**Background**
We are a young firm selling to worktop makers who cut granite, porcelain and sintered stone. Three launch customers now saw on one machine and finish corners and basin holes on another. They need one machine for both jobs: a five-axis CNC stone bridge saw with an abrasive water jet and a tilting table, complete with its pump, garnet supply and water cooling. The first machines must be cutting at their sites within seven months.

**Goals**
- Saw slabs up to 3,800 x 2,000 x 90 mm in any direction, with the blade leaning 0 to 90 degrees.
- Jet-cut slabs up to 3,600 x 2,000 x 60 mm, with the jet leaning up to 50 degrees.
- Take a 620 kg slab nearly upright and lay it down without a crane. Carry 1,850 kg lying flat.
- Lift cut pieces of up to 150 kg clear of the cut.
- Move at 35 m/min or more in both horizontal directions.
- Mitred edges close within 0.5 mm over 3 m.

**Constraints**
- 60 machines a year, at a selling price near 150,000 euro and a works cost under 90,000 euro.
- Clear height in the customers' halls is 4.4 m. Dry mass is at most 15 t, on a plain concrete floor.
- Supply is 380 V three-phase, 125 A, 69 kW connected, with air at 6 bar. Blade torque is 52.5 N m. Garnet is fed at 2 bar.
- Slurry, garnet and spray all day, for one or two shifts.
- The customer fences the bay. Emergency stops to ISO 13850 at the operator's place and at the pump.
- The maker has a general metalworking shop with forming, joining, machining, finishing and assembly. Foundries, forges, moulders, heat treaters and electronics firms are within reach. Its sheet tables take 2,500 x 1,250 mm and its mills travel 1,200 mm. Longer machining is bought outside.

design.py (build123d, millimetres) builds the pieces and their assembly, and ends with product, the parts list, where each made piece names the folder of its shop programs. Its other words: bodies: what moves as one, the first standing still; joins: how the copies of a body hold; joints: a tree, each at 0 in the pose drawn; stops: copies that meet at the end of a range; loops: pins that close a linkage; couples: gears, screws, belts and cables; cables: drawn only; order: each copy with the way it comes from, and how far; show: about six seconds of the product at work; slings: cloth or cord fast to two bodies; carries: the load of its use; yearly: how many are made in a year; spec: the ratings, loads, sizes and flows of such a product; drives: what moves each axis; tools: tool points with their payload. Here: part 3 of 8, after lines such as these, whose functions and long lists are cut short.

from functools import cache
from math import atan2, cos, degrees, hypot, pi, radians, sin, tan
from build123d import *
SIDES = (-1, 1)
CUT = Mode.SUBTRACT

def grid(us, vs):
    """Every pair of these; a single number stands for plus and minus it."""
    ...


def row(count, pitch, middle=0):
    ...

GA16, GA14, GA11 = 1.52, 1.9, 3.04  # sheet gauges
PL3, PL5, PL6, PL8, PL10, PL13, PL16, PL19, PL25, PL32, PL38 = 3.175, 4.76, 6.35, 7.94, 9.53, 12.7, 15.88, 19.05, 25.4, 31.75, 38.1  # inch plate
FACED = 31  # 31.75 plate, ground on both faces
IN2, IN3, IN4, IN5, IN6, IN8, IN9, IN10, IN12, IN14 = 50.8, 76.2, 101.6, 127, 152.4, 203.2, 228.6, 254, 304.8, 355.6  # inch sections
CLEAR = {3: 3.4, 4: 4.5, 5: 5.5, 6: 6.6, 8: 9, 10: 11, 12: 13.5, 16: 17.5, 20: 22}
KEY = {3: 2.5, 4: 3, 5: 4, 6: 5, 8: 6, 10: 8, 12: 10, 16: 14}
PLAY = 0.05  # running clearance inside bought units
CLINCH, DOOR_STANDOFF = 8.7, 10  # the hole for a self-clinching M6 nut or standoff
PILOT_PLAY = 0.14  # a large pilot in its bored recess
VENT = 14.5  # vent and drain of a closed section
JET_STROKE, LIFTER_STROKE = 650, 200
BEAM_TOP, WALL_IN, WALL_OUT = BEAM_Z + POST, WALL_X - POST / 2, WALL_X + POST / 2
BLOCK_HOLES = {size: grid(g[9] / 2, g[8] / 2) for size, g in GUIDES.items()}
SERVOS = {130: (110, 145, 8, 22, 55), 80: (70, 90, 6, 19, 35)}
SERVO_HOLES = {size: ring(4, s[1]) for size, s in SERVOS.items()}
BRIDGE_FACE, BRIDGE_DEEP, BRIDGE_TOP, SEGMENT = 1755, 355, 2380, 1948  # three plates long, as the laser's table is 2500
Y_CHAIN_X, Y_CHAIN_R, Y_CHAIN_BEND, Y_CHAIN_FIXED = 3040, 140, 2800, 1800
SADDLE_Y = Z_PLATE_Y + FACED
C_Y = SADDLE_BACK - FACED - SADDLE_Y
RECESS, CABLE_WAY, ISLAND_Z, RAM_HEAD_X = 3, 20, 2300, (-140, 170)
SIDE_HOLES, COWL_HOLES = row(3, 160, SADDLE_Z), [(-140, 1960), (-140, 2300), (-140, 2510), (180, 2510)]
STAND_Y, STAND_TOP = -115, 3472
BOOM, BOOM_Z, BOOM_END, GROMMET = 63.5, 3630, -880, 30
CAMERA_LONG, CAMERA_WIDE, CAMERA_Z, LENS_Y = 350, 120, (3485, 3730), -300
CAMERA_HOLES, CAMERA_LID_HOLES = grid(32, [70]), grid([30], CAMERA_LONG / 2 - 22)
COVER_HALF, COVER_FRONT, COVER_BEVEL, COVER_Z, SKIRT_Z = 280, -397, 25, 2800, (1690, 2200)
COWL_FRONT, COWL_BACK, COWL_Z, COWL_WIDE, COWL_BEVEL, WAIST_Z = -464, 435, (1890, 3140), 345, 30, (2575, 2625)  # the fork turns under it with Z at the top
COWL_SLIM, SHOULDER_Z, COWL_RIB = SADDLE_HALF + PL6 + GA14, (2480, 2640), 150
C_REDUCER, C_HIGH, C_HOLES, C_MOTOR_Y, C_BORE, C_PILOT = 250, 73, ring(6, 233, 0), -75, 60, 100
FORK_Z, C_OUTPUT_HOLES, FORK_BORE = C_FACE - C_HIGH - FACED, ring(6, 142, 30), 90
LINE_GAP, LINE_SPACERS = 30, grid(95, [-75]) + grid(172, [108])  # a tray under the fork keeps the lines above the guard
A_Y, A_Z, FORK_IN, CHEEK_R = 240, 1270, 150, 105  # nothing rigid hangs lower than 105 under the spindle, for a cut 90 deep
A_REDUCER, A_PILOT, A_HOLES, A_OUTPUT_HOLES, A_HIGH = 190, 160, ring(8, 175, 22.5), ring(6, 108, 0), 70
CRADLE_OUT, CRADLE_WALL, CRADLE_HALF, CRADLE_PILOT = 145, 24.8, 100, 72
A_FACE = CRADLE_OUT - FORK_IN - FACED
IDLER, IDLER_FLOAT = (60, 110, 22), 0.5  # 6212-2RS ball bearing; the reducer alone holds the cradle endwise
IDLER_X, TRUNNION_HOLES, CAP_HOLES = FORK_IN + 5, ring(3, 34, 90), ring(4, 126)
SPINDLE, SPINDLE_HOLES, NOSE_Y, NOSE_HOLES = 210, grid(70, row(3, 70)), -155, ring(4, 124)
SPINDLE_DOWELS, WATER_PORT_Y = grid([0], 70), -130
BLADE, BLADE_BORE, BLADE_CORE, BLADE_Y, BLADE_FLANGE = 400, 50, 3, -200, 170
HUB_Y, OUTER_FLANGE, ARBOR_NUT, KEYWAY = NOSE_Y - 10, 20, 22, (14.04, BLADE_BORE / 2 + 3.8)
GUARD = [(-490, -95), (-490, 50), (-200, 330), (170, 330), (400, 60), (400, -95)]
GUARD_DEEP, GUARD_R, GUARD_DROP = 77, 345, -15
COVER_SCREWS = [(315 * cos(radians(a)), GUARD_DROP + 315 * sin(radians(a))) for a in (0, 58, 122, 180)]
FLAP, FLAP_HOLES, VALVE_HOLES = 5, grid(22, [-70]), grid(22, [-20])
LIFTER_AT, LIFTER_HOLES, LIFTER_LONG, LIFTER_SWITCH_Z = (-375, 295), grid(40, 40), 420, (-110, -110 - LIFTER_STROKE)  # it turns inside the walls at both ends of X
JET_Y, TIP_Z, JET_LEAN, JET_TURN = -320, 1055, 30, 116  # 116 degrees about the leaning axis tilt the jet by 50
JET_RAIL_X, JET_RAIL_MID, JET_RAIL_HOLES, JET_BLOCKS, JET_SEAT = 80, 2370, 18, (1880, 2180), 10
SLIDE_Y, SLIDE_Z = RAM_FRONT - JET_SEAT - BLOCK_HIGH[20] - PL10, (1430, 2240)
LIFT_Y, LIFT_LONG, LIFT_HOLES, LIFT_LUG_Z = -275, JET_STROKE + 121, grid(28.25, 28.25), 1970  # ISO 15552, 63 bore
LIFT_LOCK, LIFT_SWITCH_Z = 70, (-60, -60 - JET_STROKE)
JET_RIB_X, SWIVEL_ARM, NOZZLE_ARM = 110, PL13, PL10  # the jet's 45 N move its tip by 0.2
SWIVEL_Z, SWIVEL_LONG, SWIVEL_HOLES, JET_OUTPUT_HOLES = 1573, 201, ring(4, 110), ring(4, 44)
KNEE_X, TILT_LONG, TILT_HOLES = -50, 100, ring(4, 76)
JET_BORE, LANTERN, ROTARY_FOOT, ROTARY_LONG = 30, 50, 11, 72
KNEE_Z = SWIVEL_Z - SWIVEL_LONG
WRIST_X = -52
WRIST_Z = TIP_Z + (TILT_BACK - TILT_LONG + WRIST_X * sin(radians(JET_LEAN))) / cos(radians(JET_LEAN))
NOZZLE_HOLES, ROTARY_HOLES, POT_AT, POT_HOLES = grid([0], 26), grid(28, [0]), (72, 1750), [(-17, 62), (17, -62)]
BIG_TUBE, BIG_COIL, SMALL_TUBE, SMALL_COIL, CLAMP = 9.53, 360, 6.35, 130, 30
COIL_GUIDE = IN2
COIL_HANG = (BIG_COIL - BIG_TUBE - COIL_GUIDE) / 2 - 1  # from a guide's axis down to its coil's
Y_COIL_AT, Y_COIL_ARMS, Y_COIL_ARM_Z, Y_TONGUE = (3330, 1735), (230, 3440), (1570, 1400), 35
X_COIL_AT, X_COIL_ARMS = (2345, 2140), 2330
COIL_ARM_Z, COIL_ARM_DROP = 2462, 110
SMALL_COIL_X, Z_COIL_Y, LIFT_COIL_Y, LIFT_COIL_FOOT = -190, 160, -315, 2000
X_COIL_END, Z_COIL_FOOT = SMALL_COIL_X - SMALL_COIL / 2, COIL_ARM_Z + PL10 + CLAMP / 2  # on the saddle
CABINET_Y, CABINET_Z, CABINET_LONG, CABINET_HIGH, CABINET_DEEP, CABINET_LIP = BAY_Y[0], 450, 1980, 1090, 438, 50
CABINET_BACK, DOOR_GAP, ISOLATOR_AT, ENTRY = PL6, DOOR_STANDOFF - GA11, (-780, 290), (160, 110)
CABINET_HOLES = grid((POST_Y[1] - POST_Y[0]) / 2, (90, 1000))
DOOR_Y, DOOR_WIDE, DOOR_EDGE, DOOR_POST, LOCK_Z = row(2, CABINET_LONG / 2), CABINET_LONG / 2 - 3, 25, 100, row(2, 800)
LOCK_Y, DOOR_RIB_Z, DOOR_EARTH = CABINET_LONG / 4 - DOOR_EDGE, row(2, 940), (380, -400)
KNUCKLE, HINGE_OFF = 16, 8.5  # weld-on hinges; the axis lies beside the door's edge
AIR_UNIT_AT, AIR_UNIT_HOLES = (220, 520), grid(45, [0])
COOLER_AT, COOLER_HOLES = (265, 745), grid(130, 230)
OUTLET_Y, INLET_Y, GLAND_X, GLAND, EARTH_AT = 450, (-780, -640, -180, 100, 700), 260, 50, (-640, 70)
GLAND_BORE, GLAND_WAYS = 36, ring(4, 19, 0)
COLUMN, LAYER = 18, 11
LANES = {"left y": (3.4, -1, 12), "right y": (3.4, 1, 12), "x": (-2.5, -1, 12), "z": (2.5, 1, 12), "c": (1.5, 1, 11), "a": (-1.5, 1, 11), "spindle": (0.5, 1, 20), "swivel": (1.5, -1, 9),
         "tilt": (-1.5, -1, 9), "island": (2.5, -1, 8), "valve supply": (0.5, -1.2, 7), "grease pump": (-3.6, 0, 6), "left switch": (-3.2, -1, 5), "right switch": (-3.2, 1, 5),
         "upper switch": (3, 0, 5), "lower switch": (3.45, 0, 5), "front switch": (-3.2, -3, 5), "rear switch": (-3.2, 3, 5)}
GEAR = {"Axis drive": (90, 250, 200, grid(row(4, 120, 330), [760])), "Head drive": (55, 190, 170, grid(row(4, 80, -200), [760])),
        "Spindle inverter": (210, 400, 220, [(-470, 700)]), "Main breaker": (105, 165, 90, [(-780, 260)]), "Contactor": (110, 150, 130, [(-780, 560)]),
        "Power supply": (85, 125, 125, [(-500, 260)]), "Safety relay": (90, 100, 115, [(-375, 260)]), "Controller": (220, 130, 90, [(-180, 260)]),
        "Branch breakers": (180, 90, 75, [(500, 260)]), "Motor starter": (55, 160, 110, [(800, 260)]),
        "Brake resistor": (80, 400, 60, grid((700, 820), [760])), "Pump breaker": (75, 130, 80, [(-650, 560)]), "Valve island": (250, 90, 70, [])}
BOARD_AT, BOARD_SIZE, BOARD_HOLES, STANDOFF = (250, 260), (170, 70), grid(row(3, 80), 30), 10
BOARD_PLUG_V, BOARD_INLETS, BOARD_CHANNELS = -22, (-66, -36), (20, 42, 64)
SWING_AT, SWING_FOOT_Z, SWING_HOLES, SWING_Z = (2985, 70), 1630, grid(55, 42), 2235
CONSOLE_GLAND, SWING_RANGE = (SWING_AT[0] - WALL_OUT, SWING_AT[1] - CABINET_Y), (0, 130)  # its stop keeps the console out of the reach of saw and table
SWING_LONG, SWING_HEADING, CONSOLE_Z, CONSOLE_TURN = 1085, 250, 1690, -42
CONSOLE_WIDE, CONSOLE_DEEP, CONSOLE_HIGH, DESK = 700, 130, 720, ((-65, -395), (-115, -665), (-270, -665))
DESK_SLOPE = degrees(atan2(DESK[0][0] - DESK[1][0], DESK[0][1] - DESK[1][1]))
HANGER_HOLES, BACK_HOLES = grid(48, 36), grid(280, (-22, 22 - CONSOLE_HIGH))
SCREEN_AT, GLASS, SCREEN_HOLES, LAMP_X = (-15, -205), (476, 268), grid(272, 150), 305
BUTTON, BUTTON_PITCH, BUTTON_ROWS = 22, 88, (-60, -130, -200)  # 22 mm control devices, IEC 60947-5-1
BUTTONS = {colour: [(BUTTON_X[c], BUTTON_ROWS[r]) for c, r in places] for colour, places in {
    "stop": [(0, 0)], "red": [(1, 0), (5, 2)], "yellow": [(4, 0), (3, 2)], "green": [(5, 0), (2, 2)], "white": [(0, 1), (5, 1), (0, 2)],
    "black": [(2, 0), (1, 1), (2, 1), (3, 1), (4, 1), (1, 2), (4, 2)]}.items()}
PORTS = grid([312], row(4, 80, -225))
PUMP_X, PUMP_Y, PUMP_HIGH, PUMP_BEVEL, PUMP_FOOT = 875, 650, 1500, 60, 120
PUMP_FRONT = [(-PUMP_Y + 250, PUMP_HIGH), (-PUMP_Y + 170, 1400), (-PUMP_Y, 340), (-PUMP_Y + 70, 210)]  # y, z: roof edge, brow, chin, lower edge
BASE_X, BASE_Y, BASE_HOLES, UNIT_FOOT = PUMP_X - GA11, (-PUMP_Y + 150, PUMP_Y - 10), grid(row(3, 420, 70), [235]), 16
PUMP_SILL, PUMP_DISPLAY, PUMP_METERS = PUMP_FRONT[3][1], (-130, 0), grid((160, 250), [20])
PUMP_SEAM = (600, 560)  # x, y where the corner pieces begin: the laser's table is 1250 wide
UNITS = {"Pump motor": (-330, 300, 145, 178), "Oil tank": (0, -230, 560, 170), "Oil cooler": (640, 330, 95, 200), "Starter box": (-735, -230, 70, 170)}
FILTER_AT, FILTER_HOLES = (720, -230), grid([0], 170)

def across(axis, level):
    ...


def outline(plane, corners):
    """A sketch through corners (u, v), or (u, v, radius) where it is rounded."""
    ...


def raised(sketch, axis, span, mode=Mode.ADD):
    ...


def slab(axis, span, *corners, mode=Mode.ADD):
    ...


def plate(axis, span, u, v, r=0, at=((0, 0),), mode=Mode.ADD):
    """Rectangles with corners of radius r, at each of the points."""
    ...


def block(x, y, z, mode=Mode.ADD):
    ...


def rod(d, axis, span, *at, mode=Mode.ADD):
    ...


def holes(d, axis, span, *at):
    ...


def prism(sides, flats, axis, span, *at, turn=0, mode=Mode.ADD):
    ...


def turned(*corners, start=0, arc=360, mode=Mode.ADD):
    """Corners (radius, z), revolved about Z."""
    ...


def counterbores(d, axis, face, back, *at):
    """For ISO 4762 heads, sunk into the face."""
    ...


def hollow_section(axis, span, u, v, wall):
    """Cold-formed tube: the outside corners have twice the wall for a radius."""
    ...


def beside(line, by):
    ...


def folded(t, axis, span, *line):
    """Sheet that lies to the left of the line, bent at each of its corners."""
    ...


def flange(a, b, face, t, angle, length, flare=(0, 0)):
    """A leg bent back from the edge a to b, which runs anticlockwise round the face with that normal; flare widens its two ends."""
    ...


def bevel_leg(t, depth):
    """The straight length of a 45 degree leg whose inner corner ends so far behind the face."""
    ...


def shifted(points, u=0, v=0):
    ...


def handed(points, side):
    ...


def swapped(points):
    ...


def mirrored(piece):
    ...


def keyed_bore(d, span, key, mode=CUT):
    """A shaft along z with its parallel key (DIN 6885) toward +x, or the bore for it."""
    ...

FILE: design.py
def make_camera_tray():
    """From the lower edge of its back."""
    high = CAMERA_Z[1] - CAMERA_Z[0] - GA14
    with BuildPart() as part:
        folded(GA11, "x", CAMERA_WIDE - 2 * GA14 - 5, (40 - CAMERA_LONG, high), (-CAMERA_LONG, high), (-CAMERA_LONG, 0), (0, 0), (0, high), (-40, high))
        holes(56, "z", 20, (0, LENS_Y))
        holes(48, "y", 20, (0, BOOM_Z + BOOM / 2 - CAMERA_Z[0]))
        holes(CLEAR[5], "y", (-CAMERA_LONG, -CAMERA_LONG + 10), *CAMERA_HOLES)
        holes(CLEAR[5], "z", (high - 10, high), *shifted([*CAMERA_LID_HOLES, *handed(CAMERA_LID_HOLES, -1)], v=-CAMERA_LONG / 2))
    return part.part


def make_camera_cover():
    high, half = CAMERA_Z[1] - CAMERA_Z[0], CAMERA_WIDE / 2
    with BuildPart() as part:
        folded(GA14, "y", CAMERA_LONG, (half, 0), (half, high), (0.2, high))  # in two halves, for the press brake
        holes(CLEAR[5], "z", (high - 10, high), *CAMERA_LID_HOLES)
    return part.part


def make_camera():
    wall = GA11 - CAMERA_LONG
    with BuildPart() as part:
        plate("y", (wall, wall + 6), 84, (50, 90), 4)
        plate("z", (60, 125), 46, (wall + 6, LENS_Y + 25), 3)
        rod(46, "z", (4, 60), (0, LENS_Y))
        holes(5, "y", (wall, wall + 6), *CAMERA_HOLES)
    return part.part


# ---- Yellow cowl: folded sheet, welded and ground

@cache
def make_right_cowl_side():
    """From the cowl's lower edge, on the C axis."""
    low, high = COWL_Z[0], COWL_Z[1] - COWL_Z[0]
    waist, step, front = [z - low for z in WAIST_Z], 2400 - low, COWL_FRONT + COWL_BEVEL
    with BuildPart() as part:
        folded(GA14, "y", (front, COWL_BACK), (COWL_SLIM, 0), (COWL_SLIM, waist[0]), (COWL_WIDE, waist[1]), (COWL_WIDE, high - COWL_BEVEL), (COWL_WIDE - COWL_BEVEL, high))
        slab("x", 800, (-98, -1), (-98, step, 25), (COWL_BACK - 60, step), (COWL_BACK + 1, step + 61), (COWL_BACK + 1, -1), mode=CUT)  # clears the bridge
        block(800, (front - 1, front + COWL_BEVEL), (-1, waist[0] + 2), mode=CUT)
        rise = Vector(COWL_WIDE - COWL_SLIM, 0, waist[1] - waist[0])
        ledge = Plane((COWL_SLIM, front, waist[0]), x_dir=(0, 1, 0), z_dir=Vector(0, 1, 0).cross(rise))
        extrude(outline(ledge, [(-1, -3), (COWL_BEVEL, -3), (COWL_BEVEL, 5), (-1, rise.length - 5)]), 5, both=True, mode=CUT)
        holes(CLEAR[6], "x", 800, *shifted(COWL_HOLES, v=-low))
    return part.part


def make_left_cowl_side():
    return mirrored(make_right_cowl_side())


def make_cowl_face():
    """From the cowl's lower edge, in its front."""
    half, top, (tip, shoulder) = COWL_WIDE - COWL_BEVEL - 0.5, COWL_Z[1] - COWL_Z[0] - COWL_BEVEL - 0.5, (z - COWL_Z[0] for z in SHOULDER_Z)
    right = [(COWL_RIB, tip), (half, shoulder), (half, top - 18), (half - 18, top)]
    corners = [*right, *handed(right, -1)[::-1]]
    with BuildPart() as part:
        slab("y", (0, GA14), *corners)
        edges = [(COWL_RIB + 3, tip + 3 * (shoulder - tip) / (half - COWL_RIB)), *right[1:]]
        edges += handed(edges, -1)[::-1]
        for k, ((x0, z0), (x1, z1)) in enumerate(zip(edges, edges[1:])):
            flange((x0, 0, z0), (x1, 0, z1), (0, -1, 0), GA14, 45, bevel_leg(GA14, COWL_BEVEL), (12 if k else -28, 12 if k < 6 else -28))
    return part.part


def make_cowl_rib():
    with BuildPart() as part:
        folded(GA14, "z", (0, SHOULDER_Z[0] - COWL_Z[0]), (-COWL_RIB - COWL_BEVEL + 1.4, COWL_BEVEL - 1.4), (-COWL_RIB, 0), (COWL_RIB, 0), (COWL_RIB + COWL_BEVEL - 1.4, COWL_BEVEL - 1.4))
    return part.part


def make_cowl_apron():
    right = [(COWL_SLIM - COWL_BEVEL, COWL_BEVEL), (COWL_SLIM - GA14, 2 * COWL_BEVEL - GA14), (COWL_SLIM - GA14, 3 * COWL_BEVEL)]
    with BuildPart() as part:
        folded(GA14, "z", (0, SHOULDER_Z[1] + 20 - COWL_Z[0]), *handed(right, -1)[::-1], *right)
    return part.part


def make_cowl_roof():
    half, front, gap = COWL_WIDE - COWL_BEVEL - 1.4, COWL_FRONT + COWL_BEVEL, 8
    right = [(half - 6, front), (half, front + 6), (half, COWL_BACK), (COVER_HALF + gap, COWL_BACK), (COVER_HALF + gap, COVER_FRONT + COVER_BEVEL - 3), (COVER_HALF - COVER_BEVEL + 3, COVER_FRONT - gap)]
    with BuildPart() as part:
        slab("z", (-GA14, 0), *right, *handed(right, -1)[::-1])
    return part.part


def make_cowl_back():
    right = [(COWL_WIDE, -330), (COWL_WIDE, -COWL_BEVEL), (COWL_WIDE - COWL_BEVEL, 0)]
    with BuildPart() as part:
        slab("y", (0, GA14), *right, *handed(right, -1)[::-1])
    return part.part


def make_shield():
    with BuildPart() as part:
        slab("y", (-3, 0), (0, -14, 25), (150, 135, 20), (150, 545, 35), (-150, 545, 35), (-150, 135, 20))
    return part.part


# ---- C and A axes: fork and cradle are welded in a jig, then bored in line and drilled

@cache
def make_c_reducer_case():
    with BuildPart() as part:
        turned((C_BORE / 2 + 4 + PLAY, 0), (C_REDUCER / 2 - 0.6, 0), ((C_REDUCER - PILOT_PLAY) / 2, -0.6), ((C_REDUCER - PILOT_PLAY) / 2, -28), (105, -28), (105, -66), (90 + PLAY, -66),
               (90 + PLAY, -60), (97, -60), (97, -40), (92, -40), (92, -15), (C_BORE / 2 + 4 + PLAY, -15))
        holes(CLEAR[10], "z", 80, *C_HOLES)
        holes(SERVOS[80][0], "z", (-4, 0), (0, C_MOTOR_Y))
        holes(26 + 2 * PLAY, "z", (-15, 0), (0, C_MOTOR_Y))
        holes(6, "z", (-14, 0), *shifted(SERVO_HOLES[80], v=C_MOTOR_Y))
    return part.part


@cache
def make_c_reducer_output():
    with BuildPart() as part:
        turned((C_BORE / 2, 0), (C_BORE / 2 + 4, 0), (C_BORE / 2 + 4, -16), (61.5, -16), (61.5, -40 - PLAY), (97 - PLAY, -40 - PLAY), (97 - PLAY, -60 + PLAY), (90, -60 + PLAY), (90, -C_HIGH),
               (C_PILOT / 2 - 0.02, -C_HIGH), (C_PILOT / 2 - 0.02, -C_HIGH - RECESS + 1), (C_PILOT / 2 - 0.6, -C_HIGH - RECESS + 0.5), (C_BORE / 2, -C_HIGH - RECESS + 0.5))
        holes(12, "z", (-C_HIGH, 26 - C_HIGH), *C_OUTPUT_HOLES)
    return part.part


def make_reducer_input():
    """From the servo's flange."""
    with BuildPart() as part:
        rod(26, "z", (-40, -8))
        keyed_bore(SERVOS[80][3], (-SERVOS[80][4], 0), 6)
    return part.part


@cache
def make_a_reducer_case():
    with BuildPart() as part:
        turned((13 + PLAY, A_HIGH - 4), (SERVOS[80][0] / 2, A_HIGH - 4), (SERVOS[80][0] / 2, A_HIGH), (60, A_HIGH), (75, 45), (75, 20), (A_REDUCER / 2, 20), (A_REDUCER / 2, 0), ((A_PILOT - PILOT_PLAY) / 2, 0),
               ((A_PILOT - PILOT_PLAY) / 2, -27), (A_PILOT / 2 - 1, -28), (67 + PLAY, -28), (67 + PLAY, -15), (71, -15), (71, 10), (65, 10), (65, 30), (13 + PLAY, 30))
        holes(CLEAR[8], "z", 80, *A_HOLES)
        holes(6, "z", (A_HIGH - 14, A_HIGH), *SERVO_HOLES[80])
    return part.part


@cache
def make_a_reducer_output():
    face, pilot = A_FACE, CRADLE_PILOT / 2 - 0.02
    with BuildPart() as part:
        turned((0, face - RECESS + 0.5), (pilot - 0.6, face - RECESS + 0.5), (pilot, face - RECESS + 1), (pilot, face), (67, face), (67, -15 + PLAY), (71 - PLAY, -15 + PLAY), (71 - PLAY, 10 - PLAY), (63, 10 - PLAY), (63, 30 - PLAY), (0, 30 - PLAY))
        holes(12, "z", (face, face + 24), *A_OUTPUT_HOLES)
    return part.part


def make_fork_top():
    out, back, wing = FORK_IN + FACED + 12, LIFTER_AT[1] + 60, LIFTER_AT[0] - 60
    with BuildPart() as part:
        slab("z", (0, FACED), (-110, -115, 90), (110, -115, 90), (out, 90, 40), (out, back, 8), (wing, back, 20), (wing, LIFTER_AT[1] - 65, 8), (-out, 90, 40))
        holes(FORK_BORE, "z", 80)
        holes(6, "z", 80, *LINE_SPACERS)
        holes(C_PILOT, "z", (FACED - RECESS, FACED))
        counterbores(12, "z", 0, FACED, *C_OUTPUT_HOLES)
        counterbores(8, "z", FACED, 0, *shifted(LIFTER_HOLES, *LIFTER_AT))
        holes(CLEAR[6], "z", 80, *grid(105, (-30, 330)))  # for clamping on the mill
    return part.part


def make_line_tray():
    right = [(110, -90, 10), (195, 60, 20), (195, 120, 10)]
    with BuildPart() as part:
        slab("z", (-GA11, 0), *right, *handed(right, -1)[::-1])
        holes(CLEAR[6], "z", 20, *LINE_SPACERS)
    return part.part


@cache
def make_line_spacer():
    with BuildPart() as part:
        prism(6, 10, "z", (0, LINE_GAP))
        rod(6, "z", (-10, 0))
        holes(6, "z", (LINE_GAP - 12, LINE_GAP))
    return part.part


def fork_cheek():
    """From the A axis, on its inner face."""
    plate("x", (0, FACED), 2 * CHEEK_R, (0, FORK_Z - A_Z))
    rod(2 * CHEEK_R, "x", (0, FACED))


def make_drive_cheek():
    with BuildPart() as part:
        fork_cheek()
        holes(A_PILOT, "x", 80)
        holes(8, "x", 80, *A_HOLES)
    return part.part


def make_bearing_cheek():
    with BuildPart() as part:
        fork_cheek()
        holes(IDLER[1] - 8, "x", 80)
        holes(IDLER[1], "x", (IDLER_X - IDLER_FLOAT - FORK_IN, FACED))
        holes(6, "x", 80, *CAP_HOLES)
    return part.part


def cradle_side():
    """From the A axis, on its outer face."""
    plate("x", (-CRADLE_WALL, 0), 2 * CRADLE_HALF, (0, SPINDLE / 2 + CRADLE_WALL + 12))
    rod(2 * CRADLE_HALF, "x", (-CRADLE_WALL, 0))
    holes(CRADLE_PILOT, "x", (-RECESS, 0))
    holes(CLEAR[6], "x", 80, *grid(70, (-45, 90)))  # for clamping on the mill


def make_driven_side():
    with BuildPart() as part:
        cradle_side()
        holes(CLEAR[12], "x", 80, *swapped(A_OUTPUT_HOLES))
    return part.part


def make_idle_side():
    with BuildPart() as part:
        cradle_side()
        holes(10, "x", 80, *TRUNNION_HOLES)
    return part.part


def make_cradle_top():
    with BuildPart() as part:
        plate("z", (0, CRADLE_WALL), 2 * (CRADLE_OUT - CRADLE_WALL), 2 * CRADLE_HALF)
        holes(CLEAR[12], "z", 80, *SPINDLE_HOLES)
        holes(8, "z", 80, *SPINDLE_DOWELS)
    return part.part


def make_dowel():
    with BuildPart() as part:
        turned((0, 0), (3.2, 0), (4, 0.8), (4, 29.2), (3.2, 30), (0, 30))
    return part.part


def make_trunnion():
    """From the floor of its recess."""
    collar, r, pilot = IDLER_X - CRADLE_OUT + RECESS, IDLER[0] / 2 + 0.006, CRADLE_PILOT / 2 - 0.02
    end = collar + IDLER[2] - 0.2
    with BuildPart() as part:
        turned((0, 0), (pilot - 0.5, 0), (pilot, 0.5), (pilot, collar), (r, collar), (r, end - 1), (r - 1, end), (0, end))
        holes(CLEAR[10], "z", 100, *TRUNNION_HOLES)
    return part.part


def make_bearing_keeper():
    with BuildPart() as part:
        rod(72, "z", (0, PL6))
        holes(CLEAR[10], "z", 20, *TRUNNION_HOLES)
    return part.part


def make_bearing_cap():
    spigot, r = IDLER_X + IDLER[2] + IDLER_FLOAT - FORK_IN - FACED, IDLER[1] / 2 - 0.03
    with BuildPart() as part:
        turned((0, 17), (49, 17), (49, spigot), (r - 0.5, spigot), (r, spigot + 0.5), (r, 0), (72, 0), (72, 9), (71, 10), (55, 10), (55, 21), (53, 23), (0, 23))
        holes(CLEAR[6], "z", 60, *CAP_HOLES)
    return part.part


# ---- Spindle, blade and guard; all from the A axis

@cache
def make_spindle_case():
    front, back = NOSE_Y + 15, 300
    with BuildPart() as part:
        plate("y", (front, back), SPINDLE, SPINDLE, 18)
        plate("x", SPINDLE + 2, (front + 20, back - 20), 5, at=grid([0], row(8, 20)), mode=CUT)  # cooling fins
        plate("y", (front, back), SPINDLE - 24, SPINDLE - 24, 10)
        rod(150, "y", (NOSE_Y, front))
        rod(196, "y", (back, back + 35))  # fan cowl
        plate("y", (back + 30, back + 35), 130, 7, at=grid([0], row(7, 16)), mode=CUT)
        plate("z", (SPINDLE / 2, SPINDLE / 2 + 60), 130, (130, 250), 10)  # terminal box
        holes(120, "y", (front + 50, back - 50))
        holes(70 + 2 * PLAY, "y", (NOSE_Y, back - 10))
        holes(12, "z", (SPINDLE / 2 - 24, SPINDLE / 2), *SPINDLE_HOLES)
        holes(8, "y", (NOSE_Y, NOSE_Y + 18), *NOSE_HOLES)
        holes(8.02, "z", (SPINDLE / 2 - 14, SPINDLE / 2), *SPINDLE_DOWELS)
        holes(8, "x", (0, SPINDLE), (WATER_PORT_Y, 0))  # to the rotary seal
    return part.part


@cache
def make_spindle_shaft():
    nut = BLADE_Y - BLADE_CORE / 2 - OUTER_FLANGE
    with BuildPart() as part:
        rod(70, "y", (HUB_Y, 288))
        rod(118, "y", (NOSE_Y + 65 + PLAY, 250 - PLAY))  # magnet rotor
        rod(BLADE_BORE - 0.02, "y", (nut + 2, HUB_Y))
        rod(48, "y", (nut - ARBOR_NUT - 4, nut + 2))  # M48 x 2, left hand
        block(14, (HUB_Y - 30, HUB_Y), (0, BLADE_BORE / 2 + 3.5))  # key, DIN 6885
        holes(20.96, "y", (nut - ARBOR_NUT - 4, nut))  # G1/2 for drills and milling tools
        holes(8, "y", (nut, WATER_PORT_Y + 4))  # water passage
        holes(6, "x", 80, (WATER_PORT_Y, 0))
    return part.part


@cache
def make_arbor_plug():
    with BuildPart() as part:  # G1/2
        turned((0, -14), (20.96 / 2, -14), (20.96 / 2, 0), (13, 0), (13, 4), (0, 4))
        prism(6, 10, "z", (-4, 4), mode=CUT)
    return part.part


def blade_flange(thick, hub):
    """From the face that grips the blade, which is relieved inside its rim."""
    bore, r = BLADE_BORE / 2 + 0.01, BLADE_FLANGE / 2
    turned((bore + 0.5, 1), (r - 20, 1), (r - 20, 0), (r, 0), (r, 7), (hub, thick), (bore + 0.5, thick), (bore, thick - 0.5), (bore, 1.5))


def make_inner_flange():
    with BuildPart() as part:
        blade_flange(HUB_Y - BLADE_Y - BLADE_CORE / 2, 42)
        block((0, KEYWAY[1]), KEYWAY[0], 100, mode=CUT)
    return part.part


def make_outer_flange():
    with BuildPart() as part:
        blade_flange(OUTER_FLANGE, 42)
    return part.part


def make_blade():
    with BuildPart() as part:
        turned((BLADE_BORE / 2, -BLADE_CORE / 2), (BLADE / 2 - 12, -BLADE_CORE / 2), (BLADE / 2 - 12, -1.9), (BLADE / 2, -1.9), (BLADE / 2, 1.9), (BLADE / 2 - 12, 1.9), (BLADE / 2 - 12, BLADE_CORE / 2), (BLADE_BORE / 2, BLADE_CORE / 2))
        with PolarLocations(BLADE / 2, 28):
            Box(56, 4, 10, mode=CUT)
    return part.part


@cache
def make_arbor_nut():
    with BuildPart() as part:
        prism(6, 70, "z", (0, ARBOR_NUT))
        holes(48, "z", 60)
    return part.part


def make_guard_back():
    with BuildPart() as part:
        slab("y", (-PL6, 0), *((*p, 6) for p in GUARD))
        holes(84, "y", 20)
        holes(CLEAR[8], "y", 20, *NOSE_HOLES)
    return part.part


def make_guard_band():
    with BuildPart() as part:
        folded(GA11, "y", GUARD_DEEP, *GUARD[::-1])
        holes(CLEAR[5], "x", (GUARD[0][0], GUARD[0][0] + 10), *FLAP_HOLES)
        holes(CLEAR[5], "x", (GUARD[-1][0] - 10, GUARD[-1][0]), *VALVE_HOLES)
    return part.part


def make_guard_front():
    with BuildPart() as part:
        slab("y", (0, GA11), *((*p, 6) for p in GUARD))
        holes(560, "y", 20)
        holes(CLEAR[6], "y", 20, *COVER_SCREWS)
    return part.part


def make_guard_cover():
    with BuildPart() as part:
        rod(2 * GUARD_R, "y", (-GA14, 0), (0, GUARD_DROP))
        block(4 * GUARD_R, 20, (-2 * GUARD_R, GUARD[0][1]), mode=CUT)
        plate("y", 20, 130, (-200, 65), 50, mode=CUT)
        holes(CLINCH, "y", 20, *COVER_SCREWS)
    return part.part


@cache
def make_captive_screw():
    with BuildPart() as part:  # its ferrule snaps into the cover and keeps it there when it is undone
        turned((0, -12), (2.5, -12), (3, -11.5), (3, -GA14), (CLINCH / 2, -GA14), (CLINCH / 2, 0), (7, 0), (7, 10), (0, 10))
        prism(6, KEY[6], "z", (5, 10), mode=CUT)
    return part.part

def make_splash_flap():
    with BuildPart() as part:
        plate("x", (-FLAP, 0), GUARD_DEEP + 20, (-245, -55), 4)
        holes(CLEAR[5], "x", 20, *FLAP_HOLES)
    return part.part


def make_flap_strip():
    with BuildPart() as part:
        plate("x", (-GA11, 0), GUARD_DEEP, (-82, -58), 3)
        holes(CLEAR[5], "x", 20, *FLAP_HOLES)
    return part.part


def make_coolant_valve():
    with BuildPart() as part:
        plate("x", (0, 8), 64, (-35, -5), 3)
        plate("x", (0, 40), 28, (-70, 10), 4)
        rod(20, "x", (40, 60), (0, -20), (0, -50))  # blade water, drill water
        block((15, 35), 70, (-70, -50))
        holes(CLEAR[5], "x", 20, *VALVE_HOLES)
    return part.part


def make_coolant_hose():
    """Jointed plastic, from the valve toward the blade; it is bent up by hand for a thick slab."""
    with BuildPart() as part:
        rod(12, "z", (-45, 0))
        rod(12, "x", (-190, 0), (0, -45))
        with Locations(*((0, 0, -z) for z in (12, 28)), *((-17 * k, 0, -45) for k in range(11))):
            Sphere(9)
    return part.part


def make_coolant_tip():
    with BuildPart() as part:
        turned((3, 0), (9, 0), (9, 12), (4, 36), (3, 36))
    return part.part


@cache
def make_lifter_case():
    with BuildPart() as part:
        plate("z", (-LIFTER_LONG, 0), 110, 110, 12)
        plate("y", (-61, -55), 8, 30, 2, at=grid([30], LIFTER_SWITCH_Z))  # end switches
        holes(80, "z", (-90, -90 - LIFTER_STROKE - 40))
        plate("z", (-LIFTER_LONG, -100), 36 + 2 * PLAY, 36 + 2 * PLAY, 6, mode=CUT)
        holes(8, "z", (-18, 0), *LIFTER_HOLES)
        holes(5, "x", (43, 55), *grid(25, [-75]))
    return part.part


@cache
def make_lifter_rod():
    with BuildPart() as part:
        rod(80 - 2 * PLAY, "z", (-130, -90))
        plate("z", (-LIFTER_LONG - 15, -130), 36, 36, 6)
        holes(16, "z", (-LIFTER_LONG - 15, -LIFTER_LONG + 15))
    return part.part


@cache
def make_vacuum_pad():
    with BuildPart() as part:
        turned((0, 24), (8, 24), (8, 0), (118, 0, 5), (120, -36), (108, -36), (104, -20), (0, -20))
    return part.part


def make_vacuum_ejector():
    with BuildPart() as part:
        plate("x", (-8, 0), 70, 30, 3)
        block((-75, 0), 30, 40)
        rod(60, "z", (-75, 70), (-100, 0))
        holes(CLEAR[5], "x", 20, *grid(25, [0]))
    return part.part


# ---- Jet slide and head

def jet_block_holes():
    return [(s * JET_RAIL_X + v, z + u) for s in SIDES for z in JET_BLOCKS for u, v in BLOCK_HOLES[20]]


def make_jet_slide():
    low = SLIDE_Z[0]
    with BuildPart() as part:
        plate("y", (0, PL10), 260, (0, SLIDE_Z[1] - low), 8)
        plate("y", 40, 80, 150, 10, at=[(0, 1760 - low)], mode=CUT)
        holes(CLEAR[5], "y", 40, *shifted(jet_block_holes(), v=-low))
        holes(5, "y", 40, *shifted(POT_HOLES, POT_AT[0], POT_AT[1] - low))
    return part.part


def make_jet_rib():
    """From the slide's face, on the shelf."""
    foot = SWIVEL_Z + PL13
    with BuildPart() as part:
        slab("x", PL10, (0, 0), (0, SLIDE_Z[1] - 10 - foot), (-20, SLIDE_Z[1] - 10 - foot, 5), (-110, LIFT_COIL_FOOT + 30 - foot, 20), (-135, 0))
    return part.part


def make_jet_shelf():
    half = JET_RIB_X + 12
    with BuildPart() as part:
        slab("z", (0, PL13), (-half, SLIDE_Y - JET_Y), (-half, -68, 20), (half, -68, 20), (half, SLIDE_Y - JET_Y))
        holes(JET_BORE, "z", 40)
        holes(CLEAR[6], "z", 40, *SWIVEL_HOLES)
        holes(5, "z", 40, *ROTARY_HOLES)
    return part.part


def make_lift_lug():
    with BuildPart() as part:
        slab("z", (-PL13, 0), (-35, SLIDE_Y - LIFT_Y), (-35, -28, 8), (35, -28, 8), (35, SLIDE_Y - LIFT_Y))
        plate("z", 40, CLEAR[16], (-60, CLEAR[16] / 2), 8, mode=CUT)
    return part.part


@cache
def make_lift_barrel():
    """From its rear cap, downward."""
    with BuildPart() as part:
        plate("z", (-LIFT_LONG, 0), 70, 70, 12)
        for span in ((-40, 0), (-LIFT_LONG, 40 - LIFT_LONG)):
            plate("z", span, 75, 75, 6)
        plate("z", (-LIFT_LONG - LIFT_LOCK, -LIFT_LONG), 66, 66, 6)  # rod lock
        plate("y", (-41, -35), 8, 30, 2, at=grid([0], LIFT_SWITCH_Z))  # end switches
        holes(63, "z", (-46, -76 - JET_STROKE))
        holes(20 + 2 * PLAY, "z", (-LIFT_LONG - LIFT_LOCK, -100))
        holes(8, "z", (-18, 0), *LIFT_HOLES)
    return part.part


@cache
def make_lift_rod():
    shoulder = LIFT_LUG_Z - STAND_TOP
    with BuildPart() as part:
        rod(63 - 2 * PLAY, "z", (-46 - JET_STROKE, -76 - JET_STROKE))
        rod(20, "z", (shoulder, -76 - JET_STROKE))
        rod(16, "z", (shoulder - 32, shoulder))
    return part.part


def actuator_case(flats, length, back_holes):
    """A sealed servo with strain-wave gear and brake; from its back face, downward."""
    prism(8, flats, "z", (10 - length, 0), turn=22.5)
    holes(64 + 2 * PLAY, "z", (-length, 20 - length))
    holes(76, "z", (20 - length, 50 - length))
    holes(JET_BORE, "z", (-length, 0))
    holes(6, "z", (-14, 0), *back_holes)


@cache
def make_swivel_case():
    with BuildPart() as part:
        actuator_case(136, SWIVEL_LONG, SWIVEL_HOLES)
    return part.part


@cache
def make_tilt_case():
    with BuildPart() as part:
        actuator_case(96, TILT_LONG, TILT_HOLES)
    return part.part


@cache
def make_actuator_output():
    with BuildPart() as part:
        turned((JET_BORE / 2, 0), (32, 0), (32, 20 + PLAY), (38 - PLAY, 20 + PLAY), (38 - PLAY, 50 - PLAY), (JET_BORE / 2, 50 - PLAY))
        holes(5, "z", (0, 12), *JET_OUTPUT_HOLES)
    return part.part


def cranked_arm(thick, wide, flat, knee, reach, axis_at, bolt, bolts, threads=()):
    """A plate whose level end, under z = 0, reaches from flat to the knee; the other end falls to the left, square to the leaning axis."""
    lean = radians(JET_LEAN)
    folded(thick, "y", wide, (flat, 0), (knee, 0), (knee - reach * cos(lean), -reach * sin(lean)))
    with Locations(Pos(0, 0, axis_at) * Rot(0, -JET_LEAN, 0)):
        with Locations(*((*p, 0) for p in bolts)):
            Cylinder(CLEAR[bolt] / 2, 800, mode=CUT)
        Cylinder(10, 800, mode=CUT)
        for p in threads:
            with Locations(p):
                Cylinder(2.5, 800, mode=CUT)


def make_swivel_arm():
    with BuildPart() as part:
        cranked_arm(SWIVEL_ARM, 100, 42, KNEE_X, 162, TIP_Z - KNEE_Z, 6, TILT_HOLES, ROTARY_HOLES)
        holes(CLEAR[5], "z", 40, *JET_OUTPUT_HOLES)
        holes(JET_BORE, "z", 40)
    return part.part


def make_nozzle_arm():
    with BuildPart() as part:
        cranked_arm(NOZZLE_ARM, 76, 32, WRIST_X, 88, TIP_Z - WRIST_Z, 5, JET_OUTPUT_HOLES)
        holes(30.5, "z", 20)
        holes(5, "z", 20, *NOZZLE_HOLES)
    return part.part


def make_cutting_head():
    """From its tip: carbide mixing tube, collet, mixing body with its orifice, air-operated valve."""
    seat = WRIST_Z - TIP_Z
    with BuildPart() as part:
        turned((0.51, 0), (2, 0), (3.6, 8), (3.6, 55), (11, 55), (11, 80), (15, 84), (15, seat + 8), (19, seat + 8), (19, seat + 62, 3), (1.2, seat + 62), (1.2, 120), (0.51, 110))
        plate("z", (seat, seat + 8), 30, 68, 8)
        holes(2.4, "z", (seat, seat + 8))
        holes(CLEAR[5], "z", (seat, seat + 8), *NOZZLE_HOLES)
    return part.part


def make_rotary_joint(lantern):
    """High-pressure swivel; on a lantern, cable and hoses pass under it into the hollow drive."""
    low = ROTARY_FOOT + lantern
    with BuildPart() as part:
        plate("z", (0, ROTARY_FOOT), 72, 40, 6)
        turned((0, low), (19, low), (19, low + 44), (11, low + 48), (11, lantern + ROTARY_LONG), (0, lantern + ROTARY_LONG))  # 9/16-18 gland for 1/4 inch tube
        if lantern:
            block(44, 40, (ROTARY_FOOT, low + 6))
            block(34, 60, (ROTARY_FOOT, low), mode=CUT)
            holes(JET_BORE, "z", (0, ROTARY_FOOT))
        holes(2.4, "z", 400)
        holes(CLEAR[5], "z", (0, ROTARY_FOOT), *ROTARY_HOLES)
    return part.part


def make_lift_nut():
    with BuildPart() as part:  # M16 x 1.5, as ISO 15552 has it
        prism(6, 24, "z", (0, 16))
        holes(16, "z", 40)
    return part.part


def make_garnet_pot():
    with BuildPart() as part:
        plate("y", (-6, 0), 52, 144, 5)
        rod(60, "z", 100, (0, -33))
        rod(22, "z", (-80, 70), (0, -33))
        holes(CLEAR[5], "y", 20, *POT_HOLES)
    return part.part


# ---- Guides and clamps of the high-pressure coils

def make_coil_guide(span):
    with BuildPart() as part:  # its two arms shut its ends
        rod(COIL_GUIDE, "x", span - PL10)
        holes(COIL_GUIDE - 2 * PL3, "x", span)
    return part.part


def make_wall_coil_arm(low):
    """From the wall's outside; low is its lower edge, which passes over the cabinet or under the trough."""
    x, z = Y_COIL_AT[0] - WALL_OUT, Y_COIL_AT[1] + COIL_HANG - low
    with BuildPart() as part:
        slab("y", PL10, (0, 0), (x + 45, 0, 40), (x + 45, z + 42, 30), (x - 45, z + 42, 30), (x - 45, 110, 30), (0, 110))
    return part.part


def make_bridge_coil_arm():
    """From the bridge's back, at the height of the guide."""
    y = X_COIL_AT[0] - BRIDGE_FACE - BRIDGE_DEEP
    with BuildPart() as part:
        slab("x", PL10, (0, -110), (y + 45, -45, 20), (y + 45, 65, 10), (0, 65))
    return part.part


def make_saddle_coil_arm():
    """From the chain shelf, over the X chain's lower run."""
    y = X_COIL_AT[0] - C_Y - SADDLE_Y - PL6 - CLAMP / 2 - PL10
    with BuildPart() as part:
        folded(PL10, "x", 80, (0, 0), (y, 0), (y, -COIL_ARM_DROP))
    return part.part


def make_ram_coil_arm():
    """From the C axis, beside the ram's head."""
    with BuildPart() as part:
        plate("z", (0, PL10), (X_COIL_END - 18, RAM_HEAD_X[0]), (-230, 70), 5)
    return part.part


@cache
def make_tube_clamp(tube):
    """DIN 3015; the tube lies along x."""
    with BuildPart() as part:
        plate("z", (0, CLAMP), CLAMP, 36, 3)
        holes(tube, "x", 2 * CLAMP, (0, CLAMP / 2))
        prism(6, 10, "z", (CLAMP, CLAMP + 4), *grid([0], 11))
    return part.part


# ---- Cabinet

def gear_holes(name):
    return grid([0], GEAR[name][1] / 2 + 10)


def gear_screws(name):
    return [p for y, z in GEAR[name][3] for p in shifted(gear_holes(name), y, z)]


def make_cabinet_back():
    with BuildPart() as part:
        plate("x", (0, CABINET_BACK), CABINET_LONG, (0, CABINET_HIGH))
        holes(CLEAR[12], "x", 20, *CABINET_HOLES)
        holes(5, "x", 20, *(p for name in GEAR for p in gear_screws(name)))
        holes(3, "x", 20, *shifted(BOARD_HOLES, *BOARD_AT))
    return part.part


def cabinet_shelf():
    """Floor or roof, with a lip for the doors."""
    folded(GA11, "y", CABINET_LONG, (CABINET_BACK, 0), (CABINET_DEEP, 0), (CABINET_DEEP, CABINET_LIP))


def make_cabinet_floor():
    with BuildPart() as part:
        cabinet_shelf()
        holes(GLAND + 0.5, "z", 20, *grid([GLAND_X], INLET_Y))
    return part.part


def make_cabinet_roof():
    with BuildPart() as part:
        cabinet_shelf()
        plate("z", 20, *ENTRY, 20, at=[(Y_CHAIN_X - WALL_OUT, -OUTLET_Y)], mode=CUT)
        holes(GLAND + 0.5, "z", 20, (CONSOLE_GLAND[0], -CONSOLE_GLAND[1]))
    return part.part


def make_cabinet_end(cooled):
    with BuildPart() as part:
        slab("y", (-GA11, 0), (0, 0), (CABINET_DEEP, 0, 6), (CABINET_DEEP, CABINET_HIGH, 6), (0, CABINET_HIGH))
        if cooled:
            plate("y", 20, 200, 130, 10, at=shifted(grid([0], 130), *COOLER_AT), mode=CUT)
            holes(CLEAR[6], "y", 20, *shifted(COOLER_HOLES, *COOLER_AT))
        else:
            holes(CLEAR[6], "y", 20, *shifted(AIR_UNIT_HOLES, *AIR_UNIT_AT))
    return part.part


def make_cabinet_door(isolator):
    with BuildPart() as part:
        plate("x", (0, GA11), DOOR_WIDE, CABINET_HIGH - 12, 5)
        holes(CLEAR[6], "x", 20, *grid([LOCK_Y if isolator else -LOCK_Y], LOCK_Z))
        if isolator:
            holes(BUTTON + 0.5, "x", 20, (ISOLATOR_AT[0] - DOOR_Y[0], ISOLATOR_AT[1] - CABINET_HIGH / 2))
    return part.part


def make_door_rib():
    with BuildPart() as part:  # keeps the door's edge down on its seal
        slab("z", PL6, (0, -420), (0, 420), (-12, 420), (-35, 340, 20), (-35, -340, 20), (-12, -420))
    return part.part


@cache
def make_hinge_leaf(on_edge):
    """About z; the door's inner face lies half a knuckle under the axis, on the side of +y. It is welded on a face, or beside the cabinet's edge."""
    end = DOOR_WIDE / 2 + HINGE_OFF - CABINET_LONG / 4 - GA11
    with BuildPart() as part:
        rod(KNUCKLE, "z", 100)
        if on_edge:
            block((-26, 0), (end - 6, end), 100)
        else:
            block((-KNUCKLE / 2, 0), KNUCKLE, 100)
        block(2 * KNUCKLE, 2 * KNUCKLE, 50, mode=CUT)
        rod(8, "z", 100)
    return part.part


@cache
def make_hinge_sleeve():
    with BuildPart() as part:
        rod(KNUCKLE - 1, "z", 50 - 2 * PLAY)
        block((GA11 - KNUCKLE / 2, 0), (0, 30), 50 - 2 * PLAY)
        holes(8 + 2 * PLAY, "z", 60)
    return part.part


@cache
def make_door_lock():
    with BuildPart() as part:
        turned((0, -12), (3, -12), (3, 0), (14, 0), (14, 12, 2), (8, 12), (8, 4), (0, 4))
        plate("z", (4, 11), 7, 7)
    return part.part


def make_air_unit():
    """Shut-off and dump valve, filter with its bowl, regulator with knob and gauge."""
    with BuildPart() as part:
        plate("y", (0, 70), 180, 60, 5)
        rod(56, "z", (-170, -30), (0, 38))
        rod(44, "z", (30, 90), (0, 38))
        plate("z", (30, 80), 36, 36, 3, at=[(-62, 38)])
        rod(50, "y", (70, 90))
        holes(6, "y", (0, 14), *AIR_UNIT_HOLES)
    return part.part


def make_door_post():
    with BuildPart() as part:
        folded(GA11, "z", CABINET_HIGH - 2 * CABINET_LIP, (-28, -DOOR_POST / 2), (0, -DOOR_POST / 2), (0, DOOR_POST / 2), (-28, DOOR_POST / 2))
        holes(CLINCH, "x", 10, *grid(DOOR_EDGE, LOCK_Z))
    return part.part


def make_door_jamb():
    with BuildPart() as part:
        plate("x", (-GA11, 0), 2 * DOOR_EDGE, CABINET_HIGH - 2 * CABINET_LIP)
    return part.part


def make_door_seal():
    wide, high = CABINET_LONG / 2 - 16, CABINET_HIGH - 68
    with BuildPart() as part:  # 10 thick, drawn as it is squeezed
        plate("x", (-DOOR_GAP, 0), wide, high)
        plate("x", 40, wide - 24, high - 24, mode=CUT)
    return part.part


def make_cable_entry():
    with BuildPart() as part:
        plate("z", (-GA11 - 2, 6), ENTRY[0] + 4, ENTRY[1] + 4, 22)
        with BuildSketch(across("z", -GA11)) as groove:
            Rectangle(2 * ENTRY[0], 2 * ENTRY[1])
            RectangleRounded(*ENTRY, 20, mode=CUT)
        raised(groove.sketch, "z", (-GA11, 0), CUT)
        for column, layer, d in LANES.values():  # each cable is gripped in a sealing hole of its own
            holes(d, "z", 40, (COLUMN * column, LAYER * layer))
    return part.part


def make_isolator():
    """The main breaker's handle, with the shaft that reaches it."""
    breaker = CABINET_BACK + GEAR["Main breaker"][2] - 12 - CABINET_DEEP - DOOR_GAP - GA11
    with BuildPart() as part:
        plate("z", (0, 14), 75, 75, 8)
        plate("z", (14, 45), 20, 100, 9)
        rod(BUTTON, "z", (-16, 0))
        plate("z", (breaker, -16), 8, 8)
    return part.part


@cache
def make_air_conditioner():
    with BuildPart() as part:
        plate("z", 530, 320, (-160, 0), 10)
        plate("y", (-160, -154), 200, 9, at=grid([0], row(14, 20, 50)), mode=CUT)
        plate("y", (-160, -157), (40, 120), (-230, -180), 4, mode=CUT)
        plate("y", (-120, 0), 200, 130, 10, at=grid([0], 130), mode=CUT)
        holes(6, "y", (-14, 0), *COOLER_HOLES)
    return part.part


def make_gear(name):
    """A unit of the control gear: its case on two lugs, with vents and a terminal strip; the drives have a finned heat sink at the back."""
    wide, high, deep, _ = GEAR[name]
    with BuildPart() as part:
        plate("x", (0, deep - 12), wide, high, 3)
        plate("x", (0, 4), wide - 10, high + 36, 3)
        plate("x", (deep - 12, deep), wide - 14, (8 - high / 2, 32 - high / 2))
        plate("x", (deep - 15, deep - 12), wide - 20, 4, at=grid([0], row(4, 10, high / 2 - 28)), mode=CUT)
        holes(CLEAR[5], "x", 20, *gear_holes(name))
        if name.endswith(("drive", "inverter")):
            plate("z", high, (8, deep / 2), 4, at=grid([0], row(int(wide / 6) - 1, 6)), mode=CUT)
    return part.part


def make_valve_board():
    with BuildPart() as part:
        plate("z", (0, 1.6), *BOARD_SIZE)
        holes(3.2, "z", 10, *BOARD_HOLES)
        holes(2.7, "z", 10, (BOARD_INLETS[0] - 2.5, 1.25))  # the fuse holder's peg
    return part.part


@cache
def make_standoff():
    with BuildPart() as part:
        prism(6, 5.5, "z", (0, STANDOFF))
        rod(3, "z", (-5, 0))
        holes(3, "z", (3, STANDOFF))
    return part.part


@cache
def make_gland():
    with BuildPart() as part:
        turned((0, -15), (GLAND / 2, -15), (GLAND / 2, 0), (28, 0), (28, 36, 8), (0, 36))
        prism(6, 60, "z", (0, 8))
        holes(GLAND_BORE, "z", 80)
    return part.part


@cache
def make_gland_insert():
    with BuildPart() as part:
        rod(GLAND_BORE + 1.6, "z", (18, 34))  # the cap nut squeezes it to the bore
        holes(12, "z", 80, *GLAND_WAYS)
    return part.part


@cache
def make_panel_nut(d):
    with BuildPart() as part:
        prism(6, d + 7, "z", (0, 6))
        holes(d, "z", 20)
    return part.part


# ---- Console

def make_swing_post():
    """From the height of the arm, on its swivel axis."""
    wall, foot = WALL_OUT - SWING_AT[0], SWING_FOOT_Z - SWING_Z
    with BuildPart() as part:
        plate("x", (wall, wall + 15), 140, 112, 8, at=[(0, foot)])
        plate("x", (wall + 15, 0), 64, 80, 10, at=[(0, foot)])
        turned((0, foot - 45), (36, foot - 45), (36, -130), (30, -130), (30, -80), (34, -80), (34, -70), (0, -70))
        turned((28, -120), (39, -120), (39, -105), (28, -105), arc=20)  # stop lug
        holes(44, "z", (foot - 45, 0))
        holes(CLEAR[10], "x", (wall, wall + 15), *shifted(SWING_HOLES, v=foot))
    return part.part


@cache
def make_swing_arm():
    drop = CONSOLE_Z - SWING_Z
    with BuildPart() as part:
        rod(94, "z", (-130 + PLAY, -45))
        plate("x", (60, SWING_LONG - 60), 70, 80, 12)
        slab("y", 86, (-47, -50), (95, -50), (95, 47), (-47, 47, 55))
        slab("y", 86, (SWING_LONG + 47, -110), (SWING_LONG + 47, 47, 55), (SWING_LONG - 95, 47), (SWING_LONG - 95, -50), (SWING_LONG - 47, -50), (SWING_LONG - 47, -110))
        plate("z", (drop + 60, -100), 76, 70, 12, at=[(SWING_LONG, 0)])
        rod(88, "z", (drop + 10, drop + 130), (SWING_LONG, 0))
        with Locations(Pos(SWING_LONG, 0, drop + 6) * Rot(0, 0, CONSOLE_TURN - SWING_HEADING)):
            Box(120, 96, 12)
            with Locations(*HANGER_HOLES):
                Cylinder(3, 12, mode=CUT)
        turned((0, -130), (30 + PLAY, -130), (30 + PLAY, -80 - PLAY), (34 + PLAY, -80 - PLAY), (34 + PLAY, -70 + PLAY), (22, -70 + PLAY), (22, 20), (0, 20), mode=CUT)
        turned((28, -121), (40, -121), (40, -104), (28, -104), start=-SWING_HEADING - SWING_RANGE[1], arc=SWING_RANGE[1] - SWING_RANGE[0] + 20, mode=CUT)
        block((0, SWING_LONG), 44, (-28, 28), mode=CUT)
        holes(50, "z", (drop, 28), (SWING_LONG, 0))
    return part.part


def console_line():
    back = CONSOLE_DEEP / 2
    return [(back, -40), (back, 0), (-back, 0), *DESK, (DESK[2][0], -CONSOLE_HIGH)]


def make_console_front():
    face = -CONSOLE_DEEP / 2
    with BuildPart() as part:
        folded(GA11, "x", CONSOLE_WIDE, *console_line())
        plate("y", (face, face + 10), 522, 312, 4, at=[SCREEN_AT], mode=CUT)
        holes(CLEAR[4], "y", (face, face + 10), *shifted(SCREEN_HOLES, *SCREEN_AT))
        holes(BUTTON + 0.5, "y", (face, face + 10), *PORTS)
        holes(50, "z", 20)
        holes(CLEAR[6], "z", 20, *HANGER_HOLES)
        holes(BUTTON + 0.5, "z", 20, (LAMP_X, 0))
        holes(CLEAR[5], "y", (0, -face), *(p for p in BACK_HOLES if p[1] > -100))
        with Locations(Pos(0, *DESK[0]) * Rot(90 - DESK_SLOPE, 0, 0)):
            with Locations(*(p for places in BUTTONS.values() for p in places)):
                Cylinder(BUTTON / 2 + 0.25, 20, mode=CUT)
    return part.part


def make_console_floor():
    back = CONSOLE_DEEP / 2
    with BuildPart() as part:
        folded(GA11, "x", CONSOLE_WIDE, (DESK[2][0] + GA11, 0), (back, 0), (back, 40))
        holes(CLEAR[5], "y", (0, back), *((x, z + CONSOLE_HIGH) for x, z in BACK_HOLES if z < -100))
    return part.part


def make_console_side():
    with BuildPart() as part:
        slab("x", GA11, *((*p, 5) for p in (*console_line()[1:], (CONSOLE_DEEP / 2, -CONSOLE_HIGH))))
    return part.part


def make_console_back():
    with BuildPart() as part:
        plate("y", (0, GA14), CONSOLE_WIDE, (8 - CONSOLE_HIGH, -8), 4)
        holes(CLEAR[5], "y", 20, *BACK_HOLES)
    return part.part


@cache
def make_panel_computer():
    with BuildPart() as part:
        plate("y", (-12, 0), 570, 350, 8)
        plate("y", (0, 60), 520, 310, 4)
        plate("y", (-12, -10), GLASS[0] + 3, GLASS[1] + 3, mode=CUT)
        holes(4, "y", (-9, 0), *SCREEN_HOLES)
    return part.part


def make_screen():
    with BuildPart() as part:
        plate("y", (-11.5, -10), *GLASS)
    return part.part


@cache
def make_button():
    with BuildPart() as part:
        turned((0, -38), (9, -38), (9, -16), (BUTTON / 2, -16), (BUTTON / 2, 0), (15, 0), (15, 8), (12, 8), (12, 13, 2), (0, 13))
    return part.part


@cache
def make_stop_button():
    with BuildPart() as part:
        turned((0, -38), (9, -38), (9, -16), (BUTTON / 2, -16), (BUTTON / 2, 0), (15, 0), (15, 20), (23, 20), (23, 34, 8), (0, 34))
    return part.part


@cache
def make_lamp_stem():
    with BuildPart() as part:
        turned((0, -16), (BUTTON / 2, -16), (BUTTON / 2, 0), (30, 0), (30, 12), (10, 25), (10, 130), (26, 140), (26, 175), (0, 175))
    return part.part


def make_lamp_lens():
    with BuildPart() as part:
        turned((0, 175), (26, 175), (26, 265, 12), (0, 265))
    return part.part


def make_keyboard():
    with BuildPart() as part:
        plate("z", (0, 12), 360, 125, 6)
        plate("z", (12, 16), 19, 19, at=grid(row(14, 24), row(4, 26)))
    return part.part


def make_mouse():
    with BuildPart() as part:
        plate("z", (0, 30), 62, 105, 28)
        fillet(part.edges().group_by(Axis.Z)[-1], 18)
    return part.part


def make_handset():
    with BuildPart() as part:
        plate("x", (-45, 0), 85, 210, 14)
        rod(60, "x", (-62, -45), (0, -50))
        holes(30, "x", (-5, 0))
    return part.part


def make_handset_magnet():
    with BuildPart() as part:
        rod(30, "z", (0, 5))
    return part.part


# ---- Pump

def make_pump_long_beam():
    with BuildPart() as part:
        hollow_section("x", 2 * (BASE_X - IN4), IN4, IN6, PL6)
        holes(VENT, "z", (-IN6, 0))
    return part.part


def make_pump_side_beam():
    with BuildPart() as part:
        hollow_section("y", BASE_Y[1] - BASE_Y[0], IN4, IN6, PL6)
        holes(6, "x", 2 * IN4, *shifted(BASE_HOLES, -sum(BASE_Y) / 2, -PUMP_FOOT - IN6 / 2))
    return part.part


def make_pump_foot():
    with BuildPart() as part:
        hollow_section("z", (0, PUMP_FOOT), IN4, IN6, PL6)
    return part.part


def unit_holes(name):
    return grid(*UNITS[name][2:])


def deck_holes():
    return [*(p for name, (x, y, _, _) in UNITS.items() for p in shifted(unit_holes(name), x, y)), *shifted(FILTER_HOLES, *FILTER_AT)]


def make_pump_deck():
    with BuildPart() as part:
        plate("z", (-PL16, 0), 2 * (BASE_X - 24), (BASE_Y[0] + 24, BASE_Y[1] - 24), 10)
        holes(12, "z", 40, *deck_holes())
    return part.part


def pump_side():
    """The right-hand side, with its outer face at x = 0; its bevelled edges reach out to the front."""
    edge, brow, chin, foot = beside(PUMP_FRONT, PUMP_BEVEL)
    level = lambda a, b, z: (a[0] + (b[0] - a[0]) * (z - a[1]) / (b[1] - a[1]), z)
    corners = [(PUMP_SEAM[1], PUMP_SILL), (PUMP_SEAM[1], PUMP_HIGH - GA11), level(edge, brow, PUMP_HIGH - GA11), brow, chin, level(chin, foot, PUMP_SILL)]
    slab("x", (-GA11, 0), *corners)
    for (y0, z0), (y1, z1), flare in zip(corners[2:], corners[3:], ((-47, 14), (14, 18), (18, -31))):
        flange((0, y0, z0), (0, y1, z1), (1, 0, 0), GA11, 45, bevel_leg(GA11, PUMP_BEVEL), flare)
    holes(CLEAR[6], "x", 20, *BASE_HOLES)
